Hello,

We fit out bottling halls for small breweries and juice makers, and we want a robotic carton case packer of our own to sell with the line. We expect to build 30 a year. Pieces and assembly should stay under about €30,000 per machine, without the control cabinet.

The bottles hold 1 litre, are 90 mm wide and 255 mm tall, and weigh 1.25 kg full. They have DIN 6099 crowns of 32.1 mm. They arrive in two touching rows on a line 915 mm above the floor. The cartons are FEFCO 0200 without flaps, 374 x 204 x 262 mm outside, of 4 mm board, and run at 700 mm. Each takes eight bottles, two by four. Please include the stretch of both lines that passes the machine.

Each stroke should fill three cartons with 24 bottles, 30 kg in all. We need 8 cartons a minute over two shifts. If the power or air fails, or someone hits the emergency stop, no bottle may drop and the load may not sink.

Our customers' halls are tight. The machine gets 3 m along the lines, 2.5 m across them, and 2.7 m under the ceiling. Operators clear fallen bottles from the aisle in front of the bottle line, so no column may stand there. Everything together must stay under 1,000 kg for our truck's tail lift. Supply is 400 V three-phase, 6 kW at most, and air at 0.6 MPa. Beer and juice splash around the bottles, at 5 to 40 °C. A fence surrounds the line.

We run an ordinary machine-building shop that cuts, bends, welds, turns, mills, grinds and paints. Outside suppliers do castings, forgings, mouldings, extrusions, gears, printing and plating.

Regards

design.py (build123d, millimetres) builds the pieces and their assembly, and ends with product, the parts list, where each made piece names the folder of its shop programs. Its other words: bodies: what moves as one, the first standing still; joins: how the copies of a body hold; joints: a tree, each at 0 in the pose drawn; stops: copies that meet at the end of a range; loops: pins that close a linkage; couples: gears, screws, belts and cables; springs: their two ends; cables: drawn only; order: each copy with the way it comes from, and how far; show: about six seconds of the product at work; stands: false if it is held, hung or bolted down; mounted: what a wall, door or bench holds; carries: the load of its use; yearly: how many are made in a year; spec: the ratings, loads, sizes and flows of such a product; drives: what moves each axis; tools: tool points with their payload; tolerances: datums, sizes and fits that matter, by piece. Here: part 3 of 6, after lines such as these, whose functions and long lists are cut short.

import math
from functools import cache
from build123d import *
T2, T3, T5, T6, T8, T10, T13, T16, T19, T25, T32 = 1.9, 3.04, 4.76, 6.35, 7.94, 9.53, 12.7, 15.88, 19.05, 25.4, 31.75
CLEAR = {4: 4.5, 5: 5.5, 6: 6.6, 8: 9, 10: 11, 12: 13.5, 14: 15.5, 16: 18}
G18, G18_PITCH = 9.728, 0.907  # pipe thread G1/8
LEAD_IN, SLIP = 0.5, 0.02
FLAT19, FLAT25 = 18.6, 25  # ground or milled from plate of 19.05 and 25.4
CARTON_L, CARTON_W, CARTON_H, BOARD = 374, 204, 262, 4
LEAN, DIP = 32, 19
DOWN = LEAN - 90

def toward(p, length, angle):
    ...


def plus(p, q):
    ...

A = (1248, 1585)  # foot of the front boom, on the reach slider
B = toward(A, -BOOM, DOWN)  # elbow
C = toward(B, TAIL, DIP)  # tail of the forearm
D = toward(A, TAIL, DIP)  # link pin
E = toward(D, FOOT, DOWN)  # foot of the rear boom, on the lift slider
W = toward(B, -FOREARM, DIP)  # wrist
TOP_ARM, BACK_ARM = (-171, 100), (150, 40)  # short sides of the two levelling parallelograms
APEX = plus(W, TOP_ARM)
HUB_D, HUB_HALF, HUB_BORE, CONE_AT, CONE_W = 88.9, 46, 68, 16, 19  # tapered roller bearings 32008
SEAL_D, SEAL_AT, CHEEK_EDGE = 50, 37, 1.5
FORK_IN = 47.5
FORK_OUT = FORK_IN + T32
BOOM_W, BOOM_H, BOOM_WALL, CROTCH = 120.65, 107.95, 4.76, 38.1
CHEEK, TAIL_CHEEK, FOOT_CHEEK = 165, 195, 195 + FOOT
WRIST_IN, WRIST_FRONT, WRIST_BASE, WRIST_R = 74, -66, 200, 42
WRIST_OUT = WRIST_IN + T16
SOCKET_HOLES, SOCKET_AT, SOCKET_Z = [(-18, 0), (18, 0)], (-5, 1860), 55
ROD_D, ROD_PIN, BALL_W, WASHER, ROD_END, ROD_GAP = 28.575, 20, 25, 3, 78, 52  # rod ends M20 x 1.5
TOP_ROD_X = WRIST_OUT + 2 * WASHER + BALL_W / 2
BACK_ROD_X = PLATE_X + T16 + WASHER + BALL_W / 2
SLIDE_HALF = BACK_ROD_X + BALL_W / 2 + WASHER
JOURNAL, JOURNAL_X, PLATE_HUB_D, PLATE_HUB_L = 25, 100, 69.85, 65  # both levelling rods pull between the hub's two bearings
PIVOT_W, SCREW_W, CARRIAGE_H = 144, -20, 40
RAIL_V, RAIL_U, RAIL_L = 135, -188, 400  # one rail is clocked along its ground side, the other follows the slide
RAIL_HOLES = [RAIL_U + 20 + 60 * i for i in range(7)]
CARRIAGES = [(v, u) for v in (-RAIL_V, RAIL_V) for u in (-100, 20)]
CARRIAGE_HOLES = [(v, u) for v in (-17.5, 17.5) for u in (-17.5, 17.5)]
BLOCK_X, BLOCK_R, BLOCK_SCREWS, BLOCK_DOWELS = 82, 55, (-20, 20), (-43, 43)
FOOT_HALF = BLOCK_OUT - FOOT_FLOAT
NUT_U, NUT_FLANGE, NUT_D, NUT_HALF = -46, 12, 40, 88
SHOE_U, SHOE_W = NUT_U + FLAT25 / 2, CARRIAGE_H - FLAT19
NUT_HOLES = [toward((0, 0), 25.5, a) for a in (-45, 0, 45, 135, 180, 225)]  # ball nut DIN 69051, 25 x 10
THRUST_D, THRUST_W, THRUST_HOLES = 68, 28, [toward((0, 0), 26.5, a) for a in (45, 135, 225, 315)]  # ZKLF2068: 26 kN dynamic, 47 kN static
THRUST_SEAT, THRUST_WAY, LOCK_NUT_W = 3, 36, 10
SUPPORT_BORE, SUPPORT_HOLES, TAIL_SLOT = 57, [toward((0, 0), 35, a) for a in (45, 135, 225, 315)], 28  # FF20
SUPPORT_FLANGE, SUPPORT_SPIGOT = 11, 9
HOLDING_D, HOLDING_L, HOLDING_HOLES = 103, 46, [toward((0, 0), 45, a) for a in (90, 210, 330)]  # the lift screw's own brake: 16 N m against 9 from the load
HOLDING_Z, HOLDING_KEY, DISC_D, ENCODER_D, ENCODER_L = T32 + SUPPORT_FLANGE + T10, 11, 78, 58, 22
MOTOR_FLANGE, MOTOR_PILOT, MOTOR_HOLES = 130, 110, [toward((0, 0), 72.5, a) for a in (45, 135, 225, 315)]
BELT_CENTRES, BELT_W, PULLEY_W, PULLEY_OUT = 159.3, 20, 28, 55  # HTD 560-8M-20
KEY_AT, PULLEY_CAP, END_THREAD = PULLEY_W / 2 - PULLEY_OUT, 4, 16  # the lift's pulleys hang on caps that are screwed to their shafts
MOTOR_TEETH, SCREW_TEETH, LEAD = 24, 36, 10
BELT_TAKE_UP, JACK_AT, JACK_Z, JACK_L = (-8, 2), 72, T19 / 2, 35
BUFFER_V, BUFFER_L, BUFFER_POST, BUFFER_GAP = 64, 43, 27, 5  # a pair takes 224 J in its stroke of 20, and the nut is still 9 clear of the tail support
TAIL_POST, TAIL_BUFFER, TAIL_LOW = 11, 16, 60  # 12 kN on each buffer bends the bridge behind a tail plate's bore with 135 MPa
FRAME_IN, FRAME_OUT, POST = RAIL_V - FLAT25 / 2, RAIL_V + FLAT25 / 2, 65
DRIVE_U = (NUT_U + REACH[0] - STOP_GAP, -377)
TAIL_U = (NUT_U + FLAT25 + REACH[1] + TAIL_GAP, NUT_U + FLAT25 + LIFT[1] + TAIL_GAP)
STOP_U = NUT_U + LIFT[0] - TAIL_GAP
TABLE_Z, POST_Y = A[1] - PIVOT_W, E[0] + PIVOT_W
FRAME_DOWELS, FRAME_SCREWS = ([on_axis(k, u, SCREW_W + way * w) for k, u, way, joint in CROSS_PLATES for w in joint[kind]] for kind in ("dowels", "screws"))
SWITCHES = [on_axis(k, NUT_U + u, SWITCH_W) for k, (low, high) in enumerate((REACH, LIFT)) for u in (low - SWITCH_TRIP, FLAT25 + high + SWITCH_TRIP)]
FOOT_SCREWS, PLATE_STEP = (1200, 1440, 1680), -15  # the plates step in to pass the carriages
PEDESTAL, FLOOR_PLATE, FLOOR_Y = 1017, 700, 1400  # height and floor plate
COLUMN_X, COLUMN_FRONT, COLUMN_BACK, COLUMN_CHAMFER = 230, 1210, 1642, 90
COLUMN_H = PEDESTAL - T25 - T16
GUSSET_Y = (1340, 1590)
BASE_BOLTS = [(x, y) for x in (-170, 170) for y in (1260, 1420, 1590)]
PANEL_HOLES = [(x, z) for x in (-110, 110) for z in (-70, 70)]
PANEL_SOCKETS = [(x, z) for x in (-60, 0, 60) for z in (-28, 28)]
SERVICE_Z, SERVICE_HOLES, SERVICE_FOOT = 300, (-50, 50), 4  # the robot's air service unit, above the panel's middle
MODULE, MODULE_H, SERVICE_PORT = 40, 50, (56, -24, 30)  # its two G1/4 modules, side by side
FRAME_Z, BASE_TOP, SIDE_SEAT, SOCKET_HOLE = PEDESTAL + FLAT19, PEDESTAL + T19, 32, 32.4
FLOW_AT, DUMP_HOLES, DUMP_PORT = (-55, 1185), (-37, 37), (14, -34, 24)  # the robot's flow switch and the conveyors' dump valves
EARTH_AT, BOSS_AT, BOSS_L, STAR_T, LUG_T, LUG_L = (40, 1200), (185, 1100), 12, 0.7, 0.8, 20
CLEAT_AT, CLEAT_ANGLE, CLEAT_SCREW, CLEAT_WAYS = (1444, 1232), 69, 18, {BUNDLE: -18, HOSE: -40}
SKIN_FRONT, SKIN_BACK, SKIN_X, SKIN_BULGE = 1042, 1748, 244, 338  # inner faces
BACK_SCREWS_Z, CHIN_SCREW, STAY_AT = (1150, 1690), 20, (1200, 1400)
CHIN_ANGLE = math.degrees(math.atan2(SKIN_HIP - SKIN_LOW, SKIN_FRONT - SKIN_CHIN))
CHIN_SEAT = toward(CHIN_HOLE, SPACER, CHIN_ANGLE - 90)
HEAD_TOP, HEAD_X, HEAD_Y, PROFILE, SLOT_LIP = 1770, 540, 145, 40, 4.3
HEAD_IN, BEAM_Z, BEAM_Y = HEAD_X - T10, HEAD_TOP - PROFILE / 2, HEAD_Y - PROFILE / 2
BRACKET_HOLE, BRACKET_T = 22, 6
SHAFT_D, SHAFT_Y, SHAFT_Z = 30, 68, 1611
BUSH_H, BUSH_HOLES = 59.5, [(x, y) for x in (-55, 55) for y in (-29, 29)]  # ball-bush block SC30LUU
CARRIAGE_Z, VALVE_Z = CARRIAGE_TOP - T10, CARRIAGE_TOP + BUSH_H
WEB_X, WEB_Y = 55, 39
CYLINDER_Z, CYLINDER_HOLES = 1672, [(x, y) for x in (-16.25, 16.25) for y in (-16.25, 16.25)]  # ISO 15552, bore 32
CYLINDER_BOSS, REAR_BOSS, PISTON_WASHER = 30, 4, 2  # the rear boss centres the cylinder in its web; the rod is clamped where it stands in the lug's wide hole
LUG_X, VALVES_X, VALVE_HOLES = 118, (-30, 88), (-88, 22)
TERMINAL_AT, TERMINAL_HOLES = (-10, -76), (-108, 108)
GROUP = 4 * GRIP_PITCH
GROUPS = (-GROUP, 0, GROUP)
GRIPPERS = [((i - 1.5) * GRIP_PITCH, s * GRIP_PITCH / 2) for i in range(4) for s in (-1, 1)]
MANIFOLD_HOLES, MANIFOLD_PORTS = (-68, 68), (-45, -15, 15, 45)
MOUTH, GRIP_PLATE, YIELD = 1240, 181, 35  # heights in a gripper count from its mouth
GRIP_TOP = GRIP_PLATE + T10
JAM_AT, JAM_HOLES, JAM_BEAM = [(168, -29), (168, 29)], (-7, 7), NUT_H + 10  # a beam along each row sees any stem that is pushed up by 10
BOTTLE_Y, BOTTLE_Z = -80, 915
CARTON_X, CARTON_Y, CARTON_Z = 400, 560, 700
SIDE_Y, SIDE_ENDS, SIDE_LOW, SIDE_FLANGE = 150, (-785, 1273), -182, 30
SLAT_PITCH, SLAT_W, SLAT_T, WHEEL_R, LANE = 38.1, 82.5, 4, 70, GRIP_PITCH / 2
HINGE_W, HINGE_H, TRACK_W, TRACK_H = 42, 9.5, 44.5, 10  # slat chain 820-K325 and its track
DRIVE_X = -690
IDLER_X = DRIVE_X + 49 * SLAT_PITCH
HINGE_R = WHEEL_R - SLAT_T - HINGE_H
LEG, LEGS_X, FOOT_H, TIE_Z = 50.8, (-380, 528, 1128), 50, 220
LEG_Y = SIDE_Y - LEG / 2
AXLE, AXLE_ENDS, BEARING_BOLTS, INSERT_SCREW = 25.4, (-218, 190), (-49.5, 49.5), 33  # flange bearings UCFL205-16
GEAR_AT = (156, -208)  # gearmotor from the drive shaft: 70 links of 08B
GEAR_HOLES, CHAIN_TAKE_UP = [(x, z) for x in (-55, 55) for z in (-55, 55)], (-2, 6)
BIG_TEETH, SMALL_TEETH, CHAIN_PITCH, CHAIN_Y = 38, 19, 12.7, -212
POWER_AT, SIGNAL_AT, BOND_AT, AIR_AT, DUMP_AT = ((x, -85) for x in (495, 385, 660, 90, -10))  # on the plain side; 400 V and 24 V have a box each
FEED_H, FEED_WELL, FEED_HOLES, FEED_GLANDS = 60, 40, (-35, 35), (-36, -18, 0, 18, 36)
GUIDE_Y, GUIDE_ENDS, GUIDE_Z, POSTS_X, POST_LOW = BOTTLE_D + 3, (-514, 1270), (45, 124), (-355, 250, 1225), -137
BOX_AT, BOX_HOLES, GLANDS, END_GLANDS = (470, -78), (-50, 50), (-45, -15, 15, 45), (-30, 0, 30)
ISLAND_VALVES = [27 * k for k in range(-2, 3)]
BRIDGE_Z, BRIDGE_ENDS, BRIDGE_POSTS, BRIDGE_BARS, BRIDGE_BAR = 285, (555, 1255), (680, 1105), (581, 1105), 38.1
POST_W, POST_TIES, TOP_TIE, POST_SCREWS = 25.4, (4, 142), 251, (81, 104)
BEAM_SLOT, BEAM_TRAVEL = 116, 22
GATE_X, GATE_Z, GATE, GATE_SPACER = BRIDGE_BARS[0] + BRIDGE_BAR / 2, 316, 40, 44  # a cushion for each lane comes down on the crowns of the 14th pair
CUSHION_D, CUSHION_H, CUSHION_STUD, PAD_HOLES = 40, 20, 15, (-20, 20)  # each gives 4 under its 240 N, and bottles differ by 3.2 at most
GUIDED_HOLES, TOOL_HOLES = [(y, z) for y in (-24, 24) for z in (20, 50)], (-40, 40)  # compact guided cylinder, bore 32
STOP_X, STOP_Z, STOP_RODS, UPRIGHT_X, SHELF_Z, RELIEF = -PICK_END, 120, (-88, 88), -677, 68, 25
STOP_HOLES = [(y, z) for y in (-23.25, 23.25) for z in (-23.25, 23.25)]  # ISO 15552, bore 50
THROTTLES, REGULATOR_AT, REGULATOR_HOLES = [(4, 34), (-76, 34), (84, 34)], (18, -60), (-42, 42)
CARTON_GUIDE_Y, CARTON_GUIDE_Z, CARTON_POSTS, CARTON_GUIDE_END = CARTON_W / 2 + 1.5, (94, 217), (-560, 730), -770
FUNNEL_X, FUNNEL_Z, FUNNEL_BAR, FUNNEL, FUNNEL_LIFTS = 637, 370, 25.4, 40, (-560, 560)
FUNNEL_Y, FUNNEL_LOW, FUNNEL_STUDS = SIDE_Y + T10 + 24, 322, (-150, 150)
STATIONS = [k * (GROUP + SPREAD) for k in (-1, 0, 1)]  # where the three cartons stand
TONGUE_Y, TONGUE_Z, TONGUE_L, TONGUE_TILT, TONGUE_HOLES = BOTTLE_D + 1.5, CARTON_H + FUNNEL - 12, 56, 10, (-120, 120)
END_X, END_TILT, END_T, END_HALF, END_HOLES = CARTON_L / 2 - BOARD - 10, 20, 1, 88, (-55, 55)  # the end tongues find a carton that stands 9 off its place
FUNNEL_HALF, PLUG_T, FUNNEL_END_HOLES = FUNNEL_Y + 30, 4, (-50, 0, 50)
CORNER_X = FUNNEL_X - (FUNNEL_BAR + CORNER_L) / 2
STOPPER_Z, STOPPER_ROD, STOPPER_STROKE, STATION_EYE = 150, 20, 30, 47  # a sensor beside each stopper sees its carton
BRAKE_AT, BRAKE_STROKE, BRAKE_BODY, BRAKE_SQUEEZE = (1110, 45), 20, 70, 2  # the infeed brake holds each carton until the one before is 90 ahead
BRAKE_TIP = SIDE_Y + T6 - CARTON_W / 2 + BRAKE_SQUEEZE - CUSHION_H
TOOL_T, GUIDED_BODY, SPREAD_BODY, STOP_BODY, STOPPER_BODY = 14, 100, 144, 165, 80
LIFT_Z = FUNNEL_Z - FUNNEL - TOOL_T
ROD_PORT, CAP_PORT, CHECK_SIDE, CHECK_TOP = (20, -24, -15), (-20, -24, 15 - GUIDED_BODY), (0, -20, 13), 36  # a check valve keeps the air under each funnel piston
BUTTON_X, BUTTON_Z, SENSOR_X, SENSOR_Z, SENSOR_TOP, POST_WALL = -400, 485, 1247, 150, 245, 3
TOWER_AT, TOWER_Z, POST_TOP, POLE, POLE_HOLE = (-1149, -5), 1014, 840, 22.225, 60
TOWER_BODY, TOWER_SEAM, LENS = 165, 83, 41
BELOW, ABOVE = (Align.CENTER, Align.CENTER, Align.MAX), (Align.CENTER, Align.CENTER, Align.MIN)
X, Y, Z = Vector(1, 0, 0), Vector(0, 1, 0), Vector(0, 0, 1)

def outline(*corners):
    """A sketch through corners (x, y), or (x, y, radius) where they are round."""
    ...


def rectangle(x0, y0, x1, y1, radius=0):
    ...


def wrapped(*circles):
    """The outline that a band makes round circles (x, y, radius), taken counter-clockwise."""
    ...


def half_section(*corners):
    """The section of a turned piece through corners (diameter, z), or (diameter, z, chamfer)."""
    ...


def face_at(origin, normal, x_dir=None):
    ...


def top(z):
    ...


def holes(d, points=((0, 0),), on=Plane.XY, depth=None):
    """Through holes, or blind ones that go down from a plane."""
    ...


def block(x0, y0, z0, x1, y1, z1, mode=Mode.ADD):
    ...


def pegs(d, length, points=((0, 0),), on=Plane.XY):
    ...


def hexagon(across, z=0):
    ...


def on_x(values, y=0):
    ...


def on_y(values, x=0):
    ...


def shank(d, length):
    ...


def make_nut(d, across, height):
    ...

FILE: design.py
def tube_plug(size):
    """A ribbed plug for square tube, its head on z = 0."""
    bore = size - 2 * POST_WALL + 0.04
    with BuildPart() as part:
        extrude(rectangle(-size / 2, -size / 2, size / 2, size / 2, 1.5 * POST_WALL), PLUG_T)
        chamfer(part.edges().group_by(Axis.Z)[-1], 3 if size > FUNNEL_BAR else 1)
        extrude(rectangle(-bore / 2, -bore / 2, bore / 2, bore / 2, POST_WALL / 2), -12)
        extrude(rectangle(2 - bore / 2, 2 - bore / 2, bore / 2 - 2, bore / 2 - 2), -12, mode=Mode.SUBTRACT)
    return part.part


def make_cable_cleat():
    with BuildPart() as part:
        block(-15, -CLEAT_SCREW - 8, -50, 15, 12, 0)
        for d, z in CLEAT_WAYS.items():
            holes(d, [(0, z)], Plane.YZ)
        holes(6, [(0, -CLEAT_SCREW)], depth=14)
    return part.part


def make_earth_lug():
    with BuildPart() as part:
        extrude(wrapped((0, 0, 6), (0, LUG_L - 8, 2.5)), LUG_T)
        pegs(5, 10, on=face_at((0, LUG_L - 10, 2.6), Y))
        holes(6.4)
    return part.part


def make_grommet():
    with BuildPart() as part:
        revolve(half_section((8, -4), (12.2, -4), (12.2, 0), (16, 0), (16, 2, 0.5), (8, 2)))
    return part.part


def make_lip_seal():
    with BuildPart() as part:
        revolve(half_section((HUB_BORE, 0, 0.5), (HUB_BORE, 8), (52, 8), (SEAL_D, 3), (SEAL_D, 2), (53, 1), (55, 6), (64, 6), (64, 0)))
    return part.part


def make_rod_eye():
    """Rod end: the eye lies about z, the shank runs along x."""
    with BuildPart() as part:
        revolve(half_section((0, -9), (50, -9, 2), (50, 9, 2), (0, 9)))
        Sphere(17.55, mode=Mode.SUBTRACT)
        pegs(20, ROD_END - 21, on=face_at((21, 0, 0), X))
    return part.part


def make_rod_ball():
    with BuildPart() as part:
        Sphere(17.5)
        Box(40, 40, BALL_W, mode=Mode.INTERSECT)
        holes(ROD_PIN)
    return part.part


def rail_section(play=0):
    half = [(11.5 + play, -play), (11.5 + play, 8), (8.5 + play, 11), (8.5 + play, 14), (11.5 + play, 17), (11.5 + play, 22 + play)]
    return Plane.XZ * outline(*half, *[(-x, z) for x, z in half[::-1]])


def make_rail():
    with BuildPart() as part:
        extrude(Pos(0, RAIL_U, 0) * rail_section(), RAIL_L, dir=Y)
        holes(7, on_y(RAIL_HOLES))
        holes(11, on_y(RAIL_HOLES), top(22), 9)
    return part.part


def make_rail_carriage():
    with BuildPart() as part:
        block(-24, -29, 5.5, 24, 29, CARRIAGE_H)
        block(-23, -42, 5.5, 23, 42, CARRIAGE_H - 1)
        extrude(rail_section(0.03), 43, both=True, mode=Mode.SUBTRACT)
        holes(6, CARRIAGE_HOLES, top(CARRIAGE_H), 8)
    return part.part


def keyway(d, width, depth, z, length):
    """A keyway on the +y side of a shaft along z."""
    with BuildSketch(face_at((0, d / 2, z), Y)) as slot:
        SlotOverall(length, width, rotation=90)
    extrude(slot.sketch, -depth, mode=Mode.SUBTRACT)


def ball_screw(span):
    """z = 0 is the drive plate's inner face; the tail plate's lies at span. Behind the pulley's seat comes the lock nut's thread, M20 x 1."""
    shoulder, seat, end = THRUST_W - THRUST_SEAT, span + T32 - SUPPORT_SPIGOT, span + T32 + SUPPORT_FLANGE
    with BuildPart() as part:
        revolve(half_section((0, -PULLEY_OUT), (17, -PULLEY_OUT, 1), (17, PULLEY_W - PULLEY_OUT), (20, PULLEY_W - PULLEY_OUT, LEAD_IN), (20, shoulder), (25, shoulder),
                             (25, seat), (20, seat), (20, end, 1), (0, end)))
        keyway(17, 5, 3, KEY_AT, 18)
    return part.part


def make_reach_screw():
    return ball_screw(TAIL_U[0] - DRIVE_U[0])


def make_lift_screw():
    """Its tail goes on through the holding brake and into the encoder."""
    span = TAIL_U[1] - DRIVE_U[1]
    seat, end = span + T32 + SUPPORT_FLANGE, span + HOLDING_Z + HOLDING_L + ENCODER_L / 2
    with BuildPart() as part:
        add(ball_screw(span))
        revolve(half_section((0, seat), (17, seat), (17, end, 1), (0, end)))
        keyway(17, 5, 3, span + HOLDING_Z + HOLDING_KEY, 18)
        holes(6, on=face_at((0, 0, -PULLEY_OUT), -Z), depth=END_THREAD)
    return part.part


def make_holding_brake():
    """Friction plate, armature and magnet round the disc, with the encoder on top."""
    end, hub_top, room = HOLDING_L + ENCODER_L, 2 * HOLDING_KEY, DISC_D + 2
    with BuildPart() as part:
        revolve(half_section((31, 0), (HOLDING_D, 0, LEAD_IN), (HOLDING_D, HOLDING_L, 2), (ENCODER_D, HOLDING_L), (ENCODER_D, end, 2), (0, end), (0, end - 6), (17.1, end - 6),
                             (17.1, hub_top + 1), (31, hub_top + 1), (31, 11.03), (room, 11.03), (room, 2.97), (31, 2.97)))
        holes(CLEAR[5], HOLDING_HOLES)
    return part.part


def make_holding_disc():
    with BuildPart() as part:
        revolve(half_section((17, 1, LEAD_IN), (30, 1), (30, 3), (DISC_D, 3), (DISC_D, 11), (30, 11), (30, 2 * HOLDING_KEY), (17, 2 * HOLDING_KEY)))
        block(-2.5, 0, 0, 2.5, 10.7, 2 * HOLDING_KEY, Mode.SUBTRACT)
    return part.part


def make_ball_nut():
    with BuildPart() as part:
        with BuildSketch():
            Circle(31)
            Rectangle(62, 48, mode=Mode.INTERSECT)
        extrude(amount=NUT_FLANGE)
        pegs(NUT_D - SLIP, 73, on=face_at((0, 0, 0), -Z))
        holes(25.06)
        holes(CLEAR[6], NUT_HOLES)
    return part.part

def make_thrust_bearing():
    """Outer ring, balls and seals of the double angular contact bearing."""
    with BuildPart() as part:
        revolve(half_section((30.6, 0), (THRUST_D, 0, 0.6), (THRUST_D, THRUST_W, 0.6), (30.6, THRUST_W), (30.6, THRUST_W - 6), (40.1, THRUST_W - 6), (40.1, 6), (30.6, 6)))
        holes(6.8, THRUST_HOLES)
    return part.part


def make_thrust_ring():
    with BuildPart() as part:
        revolve(half_section((20, 0), (30.5, 0), (30.5, 6.03), (40, 6.03), (40, THRUST_W - 6.03), (30.5, THRUST_W - 6.03), (30.5, THRUST_W), (20, THRUST_W)))
    return part.part


def make_screw_lock_nut():
    with BuildPart() as part:
        revolve(half_section((20, 0), (27, 0), (32, 1), (32, LOCK_NUT_W, LEAD_IN), (20, LOCK_NUT_W)))
        with PolarLocations(16, 4):
            Box(4, 4, 2 * LOCK_NUT_W, mode=Mode.SUBTRACT)
    return part.part


def support_unit(flange, spigot):
    with BuildPart() as part:
        extrude(rectangle(-34, -34, 34, 34, 8), flange)
        revolve(half_section((0, -spigot), (SUPPORT_BORE - SLIP, -spigot, 1), (SUPPORT_BORE - SLIP, 0), (0, 0)))
        revolve(half_section((0, -spigot), (30.1, -spigot), (30.1, 1), (36.1, 1), (36.1, 7), (30.1, 7), (30.1, flange), (0, flange)), mode=Mode.SUBTRACT)
        holes(CLEAR[6], SUPPORT_HOLES)
    return part.part


def support_sleeve(flange, spigot):
    with BuildPart() as part:
        revolve(half_section((20, -spigot), (30, -spigot), (30, 1.03), (36, 1.03), (36, 6.97), (30, 6.97), (30, flange), (20, flange)))
    return part.part


def make_servo_case():
    with BuildPart() as part:
        with BuildSketch():
            RectangleRounded(MOTOR_FLANGE, MOTOR_FLANGE, 8)
        extrude(amount=12)
        with BuildSketch(top(12)):
            Rectangle(128, 128)
            Rectangle(124, 124, rotation=45, mode=Mode.INTERSECT)
        extrude(amount=172)
        revolve(half_section((0, -6), (MOTOR_PILOT - 0.03, -6, 1), (MOTOR_PILOT - 0.03, 0), (96, 184), (96, 212, 4), (0, 212)))
        pegs(28, 24, on_y((-150,)), face_at((0, 64, 0), Y))  # power and brake
        pegs(22, 36, on_y((-198,)), face_at((0, 46, 0), Y))  # encoder
        holes(CLEAR[8], MOTOR_HOLES, top(12), 12)
        holes(22.1, on=top(150), depth=156)
        holes(70.1, on=top(140), depth=120)
    return part.part


def make_servo_rotor():
    with BuildPart() as part:
        revolve(half_section((0, -55), (22, -55, 1), (22, 20.05), (70, 20.05), (70, 139.95), (22, 139.95), (22, 149), (0, 149)))
        keyway(22, 6, 3.5, KEY_AT, 18)
        holes(6, on=face_at((0, 0, -PULLEY_OUT), -Z), depth=END_THREAD)
    return part.part


def pulley_radius(teeth):
    return teeth * 8 / (2 * math.pi) - 0.69


def hub_bore(d, key, key_top, length, set_screw):
    """Bore along z with its keyway toward +y, and an M6 set screw over the key."""
    holes(d)
    block(-key / 2, 0, -1, key / 2, key_top + 0.2, length + 1, Mode.SUBTRACT)
    holes(6, on=face_at((0, 0, set_screw), -Y), depth=100)


def pulley(teeth, bore, key, key_top):
    radius = pulley_radius(teeth)
    with BuildPart() as part:
        with BuildSketch(top(3)):
            Circle(radius)
            with PolarLocations(radius - 0.9, teeth):
                Circle(2.5, mode=Mode.SUBTRACT)
        extrude(amount=PULLEY_W - 6)
        for z in (0, PULLEY_W - 3):
            pegs(2 * radius + 7, 3, on=top(z))
        hub_bore(bore, key, key_top, PULLEY_W, PULLEY_W / 2)
    return part.part


def loop(first, second, thickness, width):
    """A closed belt or chain whose inner face lies on two circles (x, y, radius)."""
    with BuildPart() as part:
        with BuildSketch():
            add(wrapped(*[(x, y, r + thickness) for x, y, r in (first, second)]))
            add(wrapped(first, second), mode=Mode.SUBTRACT)
        extrude(amount=width / 2, both=True)
    return part.part


def make_timing_belt():
    return loop((0, 0, pulley_radius(SCREW_TEETH)), (0, BELT_CENTRES, pulley_radius(MOTOR_TEETH)), 2.2, BELT_W)


def make_buffer():
    """Profile damper with its screw."""
    with BuildPart() as part:
        shank(12, BUFFER_POST + 15)
        with BuildSketch(Plane.XZ):
            with BuildLine():
                Polyline((18, 0), (0, 0), (0, BUFFER_L), (16, BUFFER_L))
                ThreePointArc((16, BUFFER_L), (23.5, BUFFER_L / 2), (18, 0))
            make_face()
        revolve(axis=Axis.Z)
    return part.part


def make_cushion():
    with BuildPart() as part:
        shank(8, CUSHION_STUD)
        revolve(half_section((0, 0), (CUSHION_D, 0), (CUSHION_D, CUSHION_H, 1.5), (0, CUSHION_H)))
    return part.part


def make_jam_sensor():
    with BuildPart() as part:
        extrude(rectangle(-8, -12, 8, 12, 2), 34)
        holes(9, on=face_at((-8, 0, JAM_BEAM), -X), depth=1)  # lens
        holes(4, on_y(JAM_HOLES), face_at((0, 0, 0), -Z), 8)
    return part.part


def sensor(above, below):
    """Threaded barrel M12 with its lock nut on z = 0."""
    with BuildPart() as part:
        pegs(12, above + below, on=top(-below))
        extrude(hexagon(17), 4)
    return part.part


def make_panel_socket():
    with BuildPart() as part:
        revolve(half_section((0, -22), (32, -22), (32, 0), (42, 0), (42, 5), (34, 5), (34, 26), (30, 26), (24, 50), (16, 50), (16, 62), (0, 62)))
    return part.part


def make_socket_nut():
    return make_nut(32, 38, 5)


def make_air_knob():
    with BuildPart() as part:
        revolve(half_section((0, -9), (12, -9), (12, 0), (20, 0), (20, 12), (24, 12), (24, 26, 4), (0, 26)))
    return part.part


def make_corner_bracket():
    with BuildPart() as part:
        extrude(outline((0, 0), (40, 0), (40, BRACKET_T), (BRACKET_T, 40), (0, 40)), 18, both=True)
        block(BRACKET_T, BRACKET_T, -14, 41, 41, 14, Mode.SUBTRACT)
        holes(CLEAR[8], on=face_at((BRACKET_HOLE, BRACKET_T, 0), Y), depth=BRACKET_T)
        holes(CLEAR[8], on=face_at((BRACKET_T, BRACKET_HOLE, 0), X), depth=BRACKET_T)
    return part.part


def make_slot_nut():
    with BuildPart() as part:
        Box(20, 13, 6, align=BELOW)
        holes(8)
    return part.part


def make_guide_shaft():
    with BuildPart() as part:
        revolve(half_section((0, -HEAD_IN), (SHAFT_D - 0.02, -HEAD_IN, 1), (SHAFT_D - 0.02, HEAD_IN, 1), (0, HEAD_IN)))
        for way in (Z, -Z):
            holes(12, on=face_at(way * HEAD_IN, way), depth=26)
    return part.part


def make_bush_block():
    with BuildPart() as part:
        extrude(Plane.YZ * outline((39, 0), (39, 20), (37.5, 22), (37.5, BUSH_H), (-37.5, BUSH_H), (-37.5, 22), (-39, 20), (-39, 0)), 77.5, both=True)
        holes(SHAFT_D + 0.02, [(0, 30)], Plane.YZ)
        for way in (X, -X):
            holes(45, on=face_at(way * 77.5 + Z * 30, way), depth=3)
        holes(6.8, BUSH_HOLES)
    return part.part


def cylinder_body(size, length, rod, spigot, screws, thread):
    """ISO 15552 cylinder: front face at z = 0, the body below it, a boss on each cap. The barrel has a lobe at each corner, and grooves for switches."""
    with BuildPart() as part:
        for z in (0, 26 - length):
            extrude(top(z) * rectangle(-size / 2, -size / 2, size / 2, size / 2, 6), -26)
        with BuildSketch(top(-26)):
            Circle(size / 2 - 2.5)
            with Locations(*screws):
                Circle(size / 2 - screws[-1][0] - 1)
            with GridLocations(size - 5, size / 4, 2, 2):
                Rectangle(7, 3, mode=Mode.SUBTRACT)
        extrude(amount=52 - length)
        pegs(spigot, 16)
        revolve(half_section((0, -length), (0, -length - REAR_BOSS), (spigot - 0.1, -length - REAR_BOSS, LEAD_IN), (spigot - 0.1, -length)))
        holes(rod + 0.06, on=top(16), depth=length + 4)
        for end in (Plane.XY, face_at((0, 0, -length), -Z)):
            holes(thread, screws, end, 16)
    return part.part


def make_spread_cylinder():
    return cylinder_body(47, SPREAD_BODY, 12, CYLINDER_BOSS, CYLINDER_HOLES, 6)


def make_spread_piston():
    with BuildPart() as part:
        revolve(half_section((0, 12 - SPREAD_BODY), (12, 12 - SPREAD_BODY), (12, 26), (10, 26), (10, 48, 0.6), (0, 48)))
    return part.part


def make_stop_cylinder():
    with BuildPart() as part:
        add(cylinder_body(65, STOP_BODY, 20, 40, STOP_HOLES, 8))
        for z in (0, 26 - STOP_BODY):  # the caps' flanks are hollow between the screws
            holes(52, on_x((-53, 53)), top(z), 26)
    return part.part


def make_stop_piston():
    with BuildPart() as part:
        pegs(20, STOP_X - T8 - UPRIGHT_X + STOP_BODY - 12 - RELIEF, on=top(12 + RELIEF - STOP_BODY))
        holes(8, on=top(STOP_X - T8 - UPRIGHT_X), depth=18)
    return part.part


def make_stopper_cylinder():
    return cylinder_body(47, STOPPER_BODY, STOPPER_ROD, CYLINDER_BOSS, CYLINDER_HOLES, 6)


def make_stopper_rod():
    inner, tip = 13 + STOPPER_STROKE - STOPPER_BODY, SIDE_Y + T6 - CARTON_GUIDE_Y + STOPPER_STROKE - 2
    with BuildPart() as part:
        revolve(half_section((0, inner), (STOPPER_ROD, inner), (STOPPER_ROD, tip, 2), (0, tip)))
    return part.part


def make_brake_cylinder():
    return cylinder_body(47, BRAKE_BODY, STOPPER_ROD, CYLINDER_BOSS, CYLINDER_HOLES, 6)


def make_brake_rod():
    inner = 13 + BRAKE_STROKE - BRAKE_BODY
    with BuildPart() as part:
        revolve(half_section((0, inner), (STOPPER_ROD, inner), (STOPPER_ROD, BRAKE_TIP, LEAD_IN), (0, BRAKE_TIP)))
        holes(8, on=top(BRAKE_TIP), depth=CUSHION_STUD + 3)
    return part.part


def guided_body(length):
    """Compact guided cylinder: its rods leave at z = 0 toward +z; the side at y = 24 is screwed on."""
    with BuildPart() as part:
        extrude(rectangle(-56, -24, 56, 24, 4), -length)
        holes(16.06, on_x((-39, 0, 39)), depth=length - 4)
        holes(8, GUIDED_HOLES, face_at((0, 24, 0), Y), 14)
        holes(G18, on=face_at(CAP_PORT, -Y), depth=8)
    return part.part


def make_check_valve():
    """Screwed into a port: the air comes in at its side, and the pilot's on top."""
    with BuildPart() as part:
        revolve(half_section((0, -6), (G18, -6, 0.5), (G18, 0), (15, 0), (15, 22), (10, 22), (10, CHECK_TOP), (0, CHECK_TOP)))
        extrude(hexagon(13, 22), 6)
        pegs(12, -CHECK_SIDE[1], on=face_at((0, 0, CHECK_SIDE[2]), -Y))
    return part.part


def guided_slide(length, out):
    with BuildPart() as part:
        extrude(top(out + 2) * rectangle(-55, -22, 55, 22, 4), 12)
        pegs(16, length - 2, on_x((-39, 0, 39)), top(out + 4 - length))
        holes(8, on_x(TOOL_HOLES + PAD_HOLES), top(out + 14), 14)
    return part.part


def valve_body(knob=0):
    """Two outlets on top, or one and a regulator's knob."""
    with BuildPart() as part:
        block(-15, VALVE_HOLES[0] - 6, 0, 15, VALVE_HOLES[1] + 6, 6)
        block(-15, -80, 6, 15, -40, 52)
        pegs(13, 12, on_y((-70, -50)), top(52))
        if knob:
            pegs(knob, 10, [(0, -50)], top(60))
        holes(CLEAR[4], on_y(VALVE_HOLES))
    return part.part


def make_valve_coil():
    with BuildPart() as part:
        block(-14, -40, 6, 14, 14, 46)
        block(-12, -26, 46, 12, 4, 66)
    return part.part


def make_terminal_box():
    with BuildPart() as part:
        extrude(rectangle(-116, -22, 116, 22, 4), -5)
        extrude(top(-5) * rectangle(-98, -22, 98, 22, 4), -46)
        holes(CLEAR[5], on_x(TERMINAL_HOLES))
    return part.part


def make_manifold():
    with BuildPart() as part:
        block(-78, -12, -20, 78, 12, 0)
        for way in (Y, -Y):
            pegs(12, 14, on_x(MANIFOLD_PORTS), face_at(way * 12 - Z * 11, way))
        pegs(14, 14, on=face_at((0, 0, -20), -Z))
        holes(CLEAR[5], on_x(MANIFOLD_HOLES))
    return part.part


def make_air_fitting():
    with BuildPart() as part:
        extrude(hexagon(13), 7)
        revolve(half_section((0, -6), (G18, -6, 0.5), (G18, 0), (12, 7), (12, 14), (0, 14)))
        holes(4)
        holes(6, on=top(14), depth=12)
    return part.part


def make_slat_chain():
    wheels = [(x, -WHEEL_R) for x in (DRIVE_X, IDLER_X)]
    with BuildPart() as part:
        add(loop(*[(*p, WHEEL_R - SLAT_T) for p in wheels], SLAT_T, SLAT_W))
        add(loop(*[(*p, HINGE_R) for p in wheels], HINGE_H, HINGE_W))
        with Locations(((DRIVE_X + IDLER_X) / 2, 0)), GridLocations(SLAT_PITCH, 1, 49, 1):
            Box(1.6, 3, SLAT_W, mode=Mode.SUBTRACT)
    return part.part


def sprocket(teeth, radius, root, width, hub_d, length, bore, key, key_top):
    with BuildPart() as part:
        with BuildSketch():
            Circle(radius)
            with PolarLocations(radius, teeth):
                Circle(root, mode=Mode.SUBTRACT)
        extrude(amount=width)
        pegs(hub_d, length)
        hub_bore(bore, key, key_top, length, length - 8)
    return part.part


def chain_radius(teeth):
    """To the underside of the rollers."""
    return CHAIN_PITCH / (2 * math.sin(math.pi / teeth)) - 4.25


def make_slat_sprocket():
    return sprocket(21, HINGE_R, 6.5, 24, 56, 42, AXLE, 8, AXLE / 2 + 3)


def make_roller_chain():
    return loop((0, 0, chain_radius(BIG_TEETH)), (*GEAR_AT, chain_radius(SMALL_TEETH)), 8.5, 16)


def make_bearing_housing():
    with BuildPart() as part:
        with BuildSketch():
            for x in BEARING_BOLTS:
                add(wrapped((0, 0, 34), (x, 0, 15)))
        extrude(amount=13)
        pegs(66, 27)
        holes(40.06)
        holes(52.06, on=top(23), depth=15)
        holes(16, on_x(BEARING_BOLTS))
    return part.part


def make_bearing_insert():
    with BuildPart() as part:
        revolve(half_section((AXLE, 2), (40, 2), (40, 8.03), (52, 8.03), (52, 22.97), (40, 22.97), (40, 27), (34, 27), (34, 38), (AXLE, 38)))
        holes(6, on=face_at((0, 0, INSERT_SCREW), -Y), depth=20)
    return part.part


def make_idler_spindle():
    half = SIDE_Y - T3
    with BuildPart() as part:
        revolve(half_section((0, -half), (25, -half), (25, -95.05), (20, -95.05), (20, 95.05), (25, 95.05), (25, half), (0, half)))
        for way in (Z, -Z):
            holes(10, on=face_at(way * half, way), depth=26)
    return part.part


def make_idler_drum():
    """A groove for each chain's hinges leads it into its track."""
    land = 2 * (WHEEL_R - SLAT_T) - 1
    grooves = [(d, y + s * TRACK_W / 2) for y in (-LANE, LANE) for d, s in ((land, -1), (2 * HINGE_R, -1), (2 * HINGE_R, 1), (land, 1))]
    with BuildPart() as part:
        revolve(half_section((20.06, -95), (land, -95, 2), *grooves, (land, 95, 2), (20.06, 95)))
    return part.part


def make_gearmotor_case():
    with BuildPart() as part:
        extrude(rectangle(-70, -70, 70, 70, 12), -18)
        revolve(half_section((0, 5), (60, 5), (60, 0), (124, -18), (124, -95), (136, -100), (136, -270, 12), (0, -270)))
        block(60, -35, -200, 100, 35, -130)
        holes(8, GEAR_HOLES, depth=18)
        holes(22.06, on=top(5), depth=45)
        holes(40.06, on=top(-20), depth=20)
    return part.part


def make_gearmotor_shaft():
    end = -CHAIN_Y - SIDE_Y + 4
    with BuildPart() as part:
        revolve(half_section((0, -39.97), (40, -39.97), (40, -20.03), (22, -20.03), (22, end, 1), (0, end)))
        keyway(22, 6, 3.5, end - 15, 18)
    return part.part


def make_levelling_foot():
    with BuildPart() as part:
        revolve(half_section((0, 0), (100, 0), (100, 6), (56, 6), (30, 22), (16, 22), (16, 110, 1), (0, 110)))
        holes(CLEAR[8], on_x((-39, 39)))  # floor anchors
    return part.part


def lidded_box(w, h):
    """A box 60 deep on z = 0, with the seam of its lid and the four screws in it."""
    with BuildPart() as part:
        extrude(rectangle(-w / 2, -h / 2, w / 2, h / 2, 5), FEED_H - 14)
        extrude(top(FEED_H) * rectangle(-w / 2 - 1, -h / 2 - 1, w / 2 + 1, h / 2 + 1, 6), -14)
        corners = [(x * (w / 2 - 9), y * (h / 2 - 9)) for x in (-1, 1) for y in (-1, 1)]
        holes(10, corners, top(FEED_H), 4)
        pegs(8, 3, corners, top(FEED_H - 4))
    return part.part


def make_junction_box():
    with BuildPart() as part:
        add(lidded_box(140, 110))
        holes(5, on_x(BOX_HOLES), face_at((0, 0, 0), -Z), 12)
        pegs(18, 14, on_x(GLANDS), face_at((0, -55, 24), -Y))
        pegs(18, 14, on_x(END_GLANDS), face_at((70, 0, 24), X))
        holes(22, on_x((-22, 22)), face_at((-70, 0, 24), -X), 0.8)  # knock-outs
    return part.part


def make_feed_box():
    with BuildPart() as part:
        add(lidded_box(100, 110))
        holes(5, on_x(FEED_HOLES), face_at((0, 0, 0), -Z), 12)
        holes(32, on=top(FEED_H), depth=FEED_WELL)  # the terminals lie at its bottom
        pegs(16, 14, on_x(FEED_GLANDS), face_at((0, -55, 24), -Y))
    return part.part


def ported_body():
    """A body on a foot, with its inlet and outlet side by side."""
    x, y, z = DUMP_PORT
    with BuildPart() as part:
        extrude(rectangle(-45, -12, 45, 12, 4), 5)
        extrude(rectangle(-28, y + 10, 28, 14, 3), 2 * z)
        pegs(16, 10, on_x((-x, x)), face_at((0, y + 10, z), -Y))
        holes(CLEAR[6], on_x(DUMP_HOLES))
    return part.part


def make_dump_valve():
    with BuildPart() as part:
        add(ported_body())
        block(-26, 14, 6, 26, 44, 42)  # two coils
        pegs(22, 24, [(0, -6)], top(2 * DUMP_PORT[2]))  # silencer
    return part.part


def make_flow_switch():
    with BuildPart() as part:
        add(ported_body())
        pegs(14, 12, on=top(2 * DUMP_PORT[2]))  # plug M12
    return part.part


def make_service_unit():
    """On a wall plate: the shut-off valve at the inlet, +x, and the filter regulator at the outlet."""
    x, y, z = SERVICE_PORT
    valve, regulator, front = MODULE / 2, -MODULE / 2, z + MODULE / 2
    above, below = (face_at((0, y + s * MODULE_H / 2, z), Y * s) for s in (1, -1))
    with BuildPart() as part:
        extrude(rectangle(-60, y - MODULE_H / 2, 60, 12, 4), SERVICE_FOOT)
        block(-MODULE, y - MODULE_H / 2, 0, MODULE, y + MODULE_H / 2, front)
        pegs(18, 2 * x, on=face_at((-x, y, z), X))  # fittings for 10 mm tube
        pegs(34, 28, [(valve, 0)], above)  # knob, which takes a padlock when it is shut
        pegs(20, 35, [(valve, 0)], below)  # silencer
        pegs(34, 55, [(regulator, 0)], above)  # knob
        pegs(36, 90, [(regulator, 0)], below)  # bowl
        pegs(38, 22, [(regulator, y)], top(front))  # gauge
        holes(CLEAR[6], on_x(SERVICE_HOLES))
    return part.part


def make_valve_island():
    with BuildPart() as part:
        extrude(rectangle(-70, -35, 70, 35, 3), 32)
        for x in ISLAND_VALVES:
            block(x - 12, -15, 32, x + 12, 35, 62)
        pegs(10, 10, on_x(ISLAND_VALVES[1:4], -26), top(32))  # sensor inputs
        holes(5, on_x(BOX_HOLES), face_at((0, 0, 0), -Z), 12)
    return part.part


def make_regulator():
    with BuildPart() as part:
        extrude(rectangle(-50, -12, 50, 12, 4), 4)
        extrude(rectangle(-30, -55, 30, 30, 6), 48)
        pegs(38, 16, on=top(48))
        holes(CLEAR[6], on_x(REGULATOR_HOLES))
    return part.part


def make_throttle():
    with BuildPart() as part:
        revolve(half_section((0, -14), (12, -14), (12, 0), (8, 6), (8, 30), (11, 30), (11, 38, 1), (0, 38)))
        extrude(hexagon(17), 6)
    return part.part


def make_button_box():
    with BuildPart() as part:
        extrude(rectangle(-26, -48, 26, 48, 5), 52)
        holes(5, on_y((-30, 30)), face_at((0, 0, 0), -Z), 14)
    return part.part


def make_stop_button():
    with BuildPart() as part:
        revolve(half_section((0, 0), (22, 0), (22, 8), (30, 8), (30, 18, 3), (0, 18)))
    return part.part


def make_tower_body():
    seam = [(60, TOWER_SEAM - 0.5), (58.5, TOWER_SEAM - 0.5), (58.5, TOWER_SEAM + 0.5), (60, TOWER_SEAM + 0.5)]
    with BuildPart() as part:
        revolve(half_section((POLE, 0), (32, 0), (32, 32), (60, 34), *seam, (60, TOWER_BODY), (0, TOWER_BODY), (0, 25), (POLE, 25)))
        with Locations((0, 0, 50)), PolarLocations(30, 18):
            Box(4, 3, 15, mode=Mode.SUBTRACT)  # buzzer slots
        holes(6, on=face_at((0, 0, 14), -Y), depth=20)
    return part.part


def make_tower_lens():
    with BuildPart() as part:
        lines = [(d, LENS * k / 4 + dz) for k in (1, 2, 3) for d, dz in ((60, -0.6), (59, 0), (60, 0.6))]
        revolve(half_section((0, 0), (60, 0, 1), *lines, (60, LENS, 1), (0, LENS)))
    return part.part


def make_tower_cap():
    with BuildPart() as part:
        revolve(half_section((0, 0), (60, 0), (60, 11, 4), (0, 11)))
    return part.part


# ---------------------------------------------------------------- where each copy stands; screws and pressed parts go in against their own z
FLIP, TURN = Rot(180, 0, 0), Rot(0, 180, 0)
BOTH = (-1, 1)


def at(origin, normal, x_dir=None):
    return face_at(origin, normal, x_dir).location


def side(x, point=(0, 0), angle=0):
    """In the plane of the arm: the piece's z lies along x."""
    return Plane((x, *point), x_dir=(0, *toward((0, 0), 1, angle)), z_dir=X).location


def wall(y, x=0, z=0, hand=-1):
    """Upright along a conveyor: the piece's z points to that hand of y."""
    return at((x, y, z), Y * hand, X * -hand)


def up(places, z):
    return [p * Pos(0, 0, z) for p in places]


def pairs(places, z, turn=FLIP):
    return [q * Pos(0, 0, z) for p in places for q in (p, p * turn)]


def spots(places, points, z=0):
    return [p * Pos(x, y, z) for p in places for x, y in points]


def within(frames, places):
    return [f * p for f in frames for p in places]


def forks(*places):
    return pairs(places, FORK_IN)


AXES = [Pos(0, A[0], TABLE_Z), Pos(0, POST_Y, E[1]) * Rot(90, 0, 0)]
DRIVES = [AXES[0] * at((0, DRIVE_U[0], SCREW_W), Y), AXES[1] * at((0, DRIVE_U[1], SCREW_W), Y, -X)]
TAILS = [AXES[0] * at((0, TAIL_U[0], SCREW_W), Y), AXES[1] * at((0, TAIL_U[1], SCREW_W), Y), AXES[1] * at((0, STOP_U - T32, SCREW_W), Y)]
DRIVE_STOPS = spots(DRIVES[:1], on_x((-BUFFER_V, BUFFER_V)))
TAIL_STOPS = spots([TAILS[0] * TURN, TAILS[1] * TURN, TAILS[2] * Pos(0, 0, T32)], on_x((-BUFFER_V, BUFFER_V), TAIL_BUFFER))
HOLDING = TAILS[1] * Pos(0, 0, HOLDING_Z)
MOTORS = spots(DRIVES, [(0, BELT_CENTRES)])
LIFT_SHAFT_ENDS = up([DRIVES[1] * FLIP, MOTORS[1] * FLIP], PULLEY_OUT)
NUTS = within(AXES, [at((0, NUT_U, SCREW_W), -Y)])
SHOES = within(AXES, [Pos(0, SHOE_U, SHOE_W)])
CLEAT = side(FRAME_IN, CLEAT_AT, CLEAT_ANGLE)
FLANKS = [[at((s * FRAME_OUT, *p), X * s) for s in BOTH for p in points] for points in (FRAME_DOWELS, FRAME_SCREWS)]
PIVOTS = [side(0, A), side(0, B), side(0, C), side(0, D) * FLIP, side(0, E), side(0, W)]
BLOCKS = pairs(PIVOTS[:1], BLOCK_X, TURN)
PIN_HALVES = (FOOT_HALF, FORK_OUT, FORK_OUT, FORK_OUT, FORK_OUT, WRIST_OUT)
BOOM_ENDS = [(side(0, B, DOWN), CHEEK), (side(0, A, DOWN + 180), CHEEK), (side(0, C, DOWN), TAIL_CHEEK), (side(0, E, DOWN + 180), FOOT_CHEEK)]
ARM, PLATE_HUB = side(0, B, DIP), side(JOURNAL_X + PLATE_HUB_L / 2, B)
ROD_ENDS = [side(BACK_ROD_X, plus(B, BACK_ARM), DOWN), side(BACK_ROD_X, plus(A, BACK_ARM), DOWN + 180), side(TOP_ROD_X, plus(B, TOP_ARM), DIP + 180),
            side(TOP_ROD_X, APEX, DIP)]
STUD_GRIP = BALL_W + WASHER + T16
STUDS = [ROD_ENDS[0] * Pos(0, 0, BALL_W / 2) * FLIP, side(SLIDE_HALF + T16, plus(A, BACK_ARM)) * FLIP, ROD_ENDS[2] * Pos(0, 0, -BALL_W / 2)]
PANEL = wall(COLUMN_BACK, z=T16 + COLUMN_H / 2, hand=1)
SERVICE = PANEL * Pos(0, SERVICE_Z)
SOCKET_PLATE = wall(WRIST_FRONT, *SOCKET_AT)
SOCKETS = spots([PANEL], PANEL_SOCKETS, T3) + spots([SOCKET_PLATE], [(0, SOCKET_Z)], T3)
SKIN_FEET = [p for s in BOTH for p in (at((s * RAIL_V, *CHIN_SEAT), (0, *toward((0, 0), 1, CHIN_ANGLE + 90))),
                                       *[at((s * RAIL_V, POST_Y + POST, z), Y) for z in BACK_SCREWS_Z])]
CORNERS = [Rot(0, 0, a) * Pos(s * (PROFILE - HEAD_IN), PROFILE - HEAD_Y, BEAM_Z) * Rot(0, 0, 45 - 45 * s) for a in (0, 180) for s in (1, -1)]
CORNER_SCREWS = within(CORNERS, [at((BRACKET_HOLE, BRACKET_T, 0), Y), at((BRACKET_T, BRACKET_HOLE, 0), X)])
SHAFT_ENDS = [at((s * HEAD_X, y * SHAFT_Y, SHAFT_Z), X * s) for s in BOTH for y in BOTH]
SPREADERS = [at((s * (WEB_X + T16 / 2 + SPREAD_BODY), 0, CYLINDER_Z), X * s) for s in BOTH]
VALVE_DECKS = [Pos(s * GROUP, 0, VALVE_Z) * Rot(0, 0, 90 + 90 * s) for s in BOTH]
VALVES = [Pos(s * (GROUP - x), 0, VALVE_Z + T5) for s in BOTH for x in VALVES_X]
CARRIERS = [Pos(x, 0, CARRIAGE_Z) for x in GROUPS]
CUPS = spots([Pos(x, 0, MOUTH) for x in GROUPS], GRIPPERS)
STEM_NUTS = [cup * Pos(0, 0, GRIP_TOP) * Rot(0, 0, math.copysign(90, cup.position.Y)) for cup in CUPS]
BOTTLES, CARTONS = Pos(0, BOTTLE_Y, BOTTLE_Z), Pos(CARTON_X, CARTON_Y, CARTON_Z) * Rot(0, 0, 180)
CONVEYORS = [BOTTLES, CARTONS]
FEEDS = within(CONVEYORS, [wall(SIDE_Y, *p, hand=1) for p in (POWER_AT, SIGNAL_AT)])
INLETS, BONDS, DUMPS = (within(CONVEYORS, [wall(SIDE_Y, *p, hand=1)]) for p in (AIR_AT, BOND_AT, DUMP_AT))
FLOW_SWITCH = Pos(*FLOW_AT, BASE_TOP) * Rot(0, 0, 180)
JAMS = spots([Pos(GROUP, 0, MOUTH + GRIP_TOP)], JAM_AT)
BOSSES = [at((s * BOSS_AT[0], SKIN_BACK, BOSS_AT[1]), -Y, Z * s) for s in BOTH]
EARTHS = [Pos(*EARTH_AT, BASE_TOP), *[p * Rot(0, 0, 180) for p in BONDS], *up(BOSSES, BOSS_L)]
LEG_ROWS = [Pos(x, BOTTLE_Y, 0) for x in LEGS_X] + [Pos(CARTON_X - x, CARTON_Y, 0) for x in LEGS_X[::2]]
LEGS = spots(LEG_ROWS, on_y((-LEG_Y, LEG_Y)))
AXLES = within(CONVEYORS, [Pos(DRIVE_X, 0, -WHEEL_R)])
GEARMOTORS = within(AXLES, [wall(-SIDE_Y, *GEAR_AT)])
BEARINGS = within(AXLES, [wall(s * SIDE_Y, hand=s) for s in BOTH])
IDLER_ENDS = within(CONVEYORS, [wall(s * SIDE_Y, IDLER_X, -WHEEL_R, s) for s in BOTH])
SLAT_WHEELS = within(AXLES, [wall(s * LANE + 12) for s in BOTH])
BIG_WHEELS, SMALL_WHEELS = (within(AXLES, [wall(CHAIN_Y - 3.6, *p, hand=1)]) for p in ((0, 0), GEAR_AT))
GUIDES = within([BOTTLES], [Rot(90 - 90 * s, 0, 0) * Pos(0, GUIDE_Y, s * z) for s in BOTH for z in GUIDE_Z])
CARTON_GUIDES = [[CARTONS * Rot(90 - 90 * s, 0, 0) * Pos(0, CARTON_GUIDE_Y, s * z) for s in BOTH] for z in CARTON_GUIDE_Z]
GUIDE_SEATS = [g * at((x, SIDE_Y - GUIDE_Y, 0), Y) for g in GUIDES for x in POSTS_X]
CARTON_SEATS = [g * at((x, SIDE_Y - CARTON_GUIDE_Y, 0), Y) for row in CARTON_GUIDES for g in row for x in CARTON_POSTS]
END_WALL = BOTTLES * at((SIDE_ENDS[0] - T6, 0, 0), -X, -Y)
STOP = BOTTLES * side(UPRIGHT_X, (0, STOP_Z))
GATE_AT = BOTTLES * at((GATE_X + T5 + GATE_SPACER + 24, 0, GATE_Z), -Z, -Y)
FUNNEL_AT = CARTONS * Pos(CARTON_X, 0, 0)

LIFTS = [FUNNEL_AT * Pos(x, FUNNEL_Y, LIFT_Z) * Rot(0, 0, 180) for x in FUNNEL_LIFTS]
CHECKS = within(LIFTS, [at(CAP_PORT, -Y)])
FUNNEL_CORNERS = [FUNNEL_AT * wall(s * (FUNNEL_Y + FUNNEL_BAR / 2), x, FUNNEL_Z + FUNNEL_BAR / 2, s) for s in BOTH for x in (-CORNER_X, CORNER_X)]
FUNNEL_ENDS = spots([FUNNEL_AT], on_x((-FUNNEL_X, FUNNEL_X)))
FUNNEL_TOP = FUNNEL_Z + 2 * FUNNEL_BAR
FLARES = [FUNNEL_AT * Rot(0, 0, a) * at((0, -TONGUE_Y, TONGUE_Z), (0, *toward((0, 0), 1, TONGUE_TILT)), -X) for a in (0, 180)]
END_FLARES = [FUNNEL_AT * Pos(x, 0, 0) * Rot(0, 0, a) * at((0, -END_X, TONGUE_Z), (0, *toward((0, 0), 1, END_TILT)), -X) for x in STATIONS for a in (90, 270)]
FUNNEL_BARS = [p * Pos(0, 0, z + FUNNEL_BAR / 2) * Rot(0, 0, 90) for z in (FUNNEL_Z, FUNNEL_Z + FUNNEL_BAR, FUNNEL_LOW) for p in FUNNEL_ENDS]
STOPPER_POSTS = [FUNNEL_AT * wall(-SIDE_Y, x - (CARTON_L + STOPPER_ROD) / 2) for x in STATIONS]
STOPPERS = [p * Pos(0, STOPPER_Z, T6) * TURN for p in STOPPER_POSTS]
BRAKE_POSTS = [CARTONS * wall(s * SIDE_Y, BRAKE_AT[0], hand=s) for s in BOTH]
BRAKES = [p * Pos(0, BRAKE_AT[1], T6) * TURN for p in BRAKE_POSTS]
BRIDGE_FEET = [BOTTLES * Pos(x, s * (SIDE_Y + POST_W / 2), POST_LOW) for s, row in zip(BOTH, (BRIDGE_POSTS[::-1], BRIDGE_BARS)) for x in row]
BEAM_FACE = BOTTLES * wall(-SIDE_Y - LEG / 2, BRIDGE_ENDS[0] + BEAM_SLOT, BRIDGE_Z + BOOM_H / 2)
SENSOR_POST = CARTONS * Pos(SENSOR_X, SIDE_Y + LEG / 2, 0)
LEAD_POST = BOTTLES * Pos(BRIDGE_POSTS[0] - LEG / 2, -SIDE_Y, 0)
ISLAND = CARTONS * wall(-SIDE_Y, *BOX_AT)
BUTTONS = CARTONS * side(BUTTON_X + FUNNEL_BAR / 2, (SIDE_Y + FUNNEL_BAR / 2, BUTTON_Z))
TOWER = Pos(*TOWER_AT, TOWER_Z)

places = {
    # pedestal
    "Floor plate": [Pos(0, FLOOR_Y, 0)],
    "Column half": pairs([Pos(0, 0, T16 + COLUMN_H / 2)], 0, TURN),
    "Gusset": [wall(y + s * T10 / 2, s * COLUMN_X, T16, -s) for s in BOTH for y in GUSSET_Y],
    "Top plate": [Pos(0, 0, PEDESTAL - T25)],
    "Socket panel": [PANEL],
    "Panel screw": spots([PANEL], PANEL_HOLES, T3),
    "Service unit": [SERVICE],
    "Service unit screw": spots([SERVICE], on_x(SERVICE_HOLES), SERVICE_FOOT),
    "Air inlet": SOCKETS[:1] + INLETS,
    "Power socket": SOCKETS[2:4] + up(FEEDS[::2], FEED_H),
    "Signal socket": [SOCKETS[1], *SOCKETS[4:], *up(FEEDS[1::2], FEED_H)],
    "Socket nut": up(SOCKETS + INLETS, -T3 - 5),
    "Dump valve": DUMPS,
    "Dump valve screw": spots(DUMPS, on_x(DUMP_HOLES), 5),
    "Dump valve nut": spots([p * FLIP for p in DUMPS], on_x(DUMP_HOLES), T3),
    "Flow switch": [FLOW_SWITCH],
    "Flow switch screw": spots([FLOW_SWITCH], on_x(DUMP_HOLES), 5),
    "Lock washer": EARTHS,
    "Earth lug": up(EARTHS, STAR_T),
    "Earth screw": up(EARTHS, STAR_T + LUG_T),
    "Earth nut": up([p * FLIP for p in EARTHS[1:3]], T3),
    # drive frame
    "Frame base": [Pos(0, 0, PEDESTAL)],
    "Frame side": [side(-FRAME_OUT), side(FRAME_IN)],
    "Frame dowel": up(FLANKS[0], -40),
    "Frame screw": FLANKS[1],
    "Frame foot screw": [at((s * RAIL_V, y, PEDESTAL), -Z) for s in BOTH for y in FOOT_SCREWS],
    "Drive plate": up(DRIVES, -T16),
    "Tail plate": TAILS,
    "Jack lug": spots(DRIVES, [(0, JACK_AT)]),
    "Jack screw": within(DRIVES, [at((0, BELT_CENTRES - MOTOR_FLANGE / 2 - JACK_L, JACK_Z), -Y)]),
    "Jack nut": within(DRIVES, [at((0, JACK_AT, JACK_Z), -Y)]),
    "Cable cleat": [CLEAT],
    "Cleat screw": spots([CLEAT], [(0, -CLEAT_SCREW)], FLAT25),
    "Base bolt": spots([Pos()], BASE_BOLTS, BASE_TOP),
    "Rail": spots(AXES, on_x((-RAIL_V, RAIL_V))),
    "Rail screw": spots(spots(AXES, on_x((-RAIL_V, RAIL_V))), on_y(RAIL_HOLES), 13),
    "Rail carriage": spots(AXES, CARRIAGES),
    "Servo case": MOTORS,
    "Servo rotor": MOTORS,
    "Servo screw": spots(MOTORS, MOTOR_HOLES, 12),
    "Servo washer": spots([p * FLIP for p in MOTORS], MOTOR_HOLES, T16),
    "Servo nut": spots([p * FLIP for p in MOTORS], MOTOR_HOLES, T16 + 1.6),
    "Reach screw": DRIVES[:1],
    "Lift screw": DRIVES[1:],
    "Ball nut": NUTS,
    "Nut block": up(NUTS, -FLAT25),
    "Nut shoe": SHOES,
    "Nut screw": spots(NUTS, NUT_HOLES, NUT_FLANGE),
    "Fixed support": up(DRIVES, -THRUST_SEAT),
    "Fixed support ring": up(DRIVES, -THRUST_SEAT),
    "Fixed support screw": spots(DRIVES, THRUST_HOLES, THRUST_W - THRUST_SEAT),
    "Screw lock nut": up([p * FLIP for p in DRIVES], THRUST_SEAT),
    "Tail support": up(TAILS[:2], T32),
    "Tail support ring": up(TAILS[:2], T32),
    "Tail support screw": spots(TAILS[:1], SUPPORT_HOLES, T32 + SUPPORT_FLANGE),
    "Brake flange": up([HOLDING], -T10),
    "Brake flange screw": spots([HOLDING], SUPPORT_HOLES),
    "Holding brake": [HOLDING],
    "Holding disc": [HOLDING * Rot(0, 0, 180)],
    "Holding brake screw": spots([HOLDING], HOLDING_HOLES, HOLDING_L),
    "Screw key": within(DRIVES, [at((0, 5.5, KEY_AT), Y)]) + [HOLDING * at((0, -5.5, HOLDING_KEY), -Y)],
    "Motor key": within(MOTORS, [at((0, 7.5, KEY_AT), Y)]) + within(GEARMOTORS, [at((0, 7.5, -CHAIN_Y - SIDE_Y - 11), Y)]),
    "Screw pulley": up(DRIVES, -PULLEY_OUT),
    "Motor pulley": up(MOTORS, -PULLEY_OUT),
    "Pulley set screw": within(DRIVES, [at((0, 20.5, KEY_AT), Y)]) + within(MOTORS, [at((0, 23.5, KEY_AT), Y)]),
    "Pulley cap": LIFT_SHAFT_ENDS,
    "Pulley cap screw": up(LIFT_SHAFT_ENDS, PULLEY_CAP),
    "Timing belt": up(DRIVES, KEY_AT),
    "Buffer post": DRIVE_STOPS,
    "Tail post": TAIL_STOPS,
    "Buffer": up(DRIVE_STOPS, BUFFER_POST) + up(TAIL_STOPS, TAIL_POST),
    "Limit switch": [at((-FRAME_OUT, *p), -X) for p in SWITCHES],
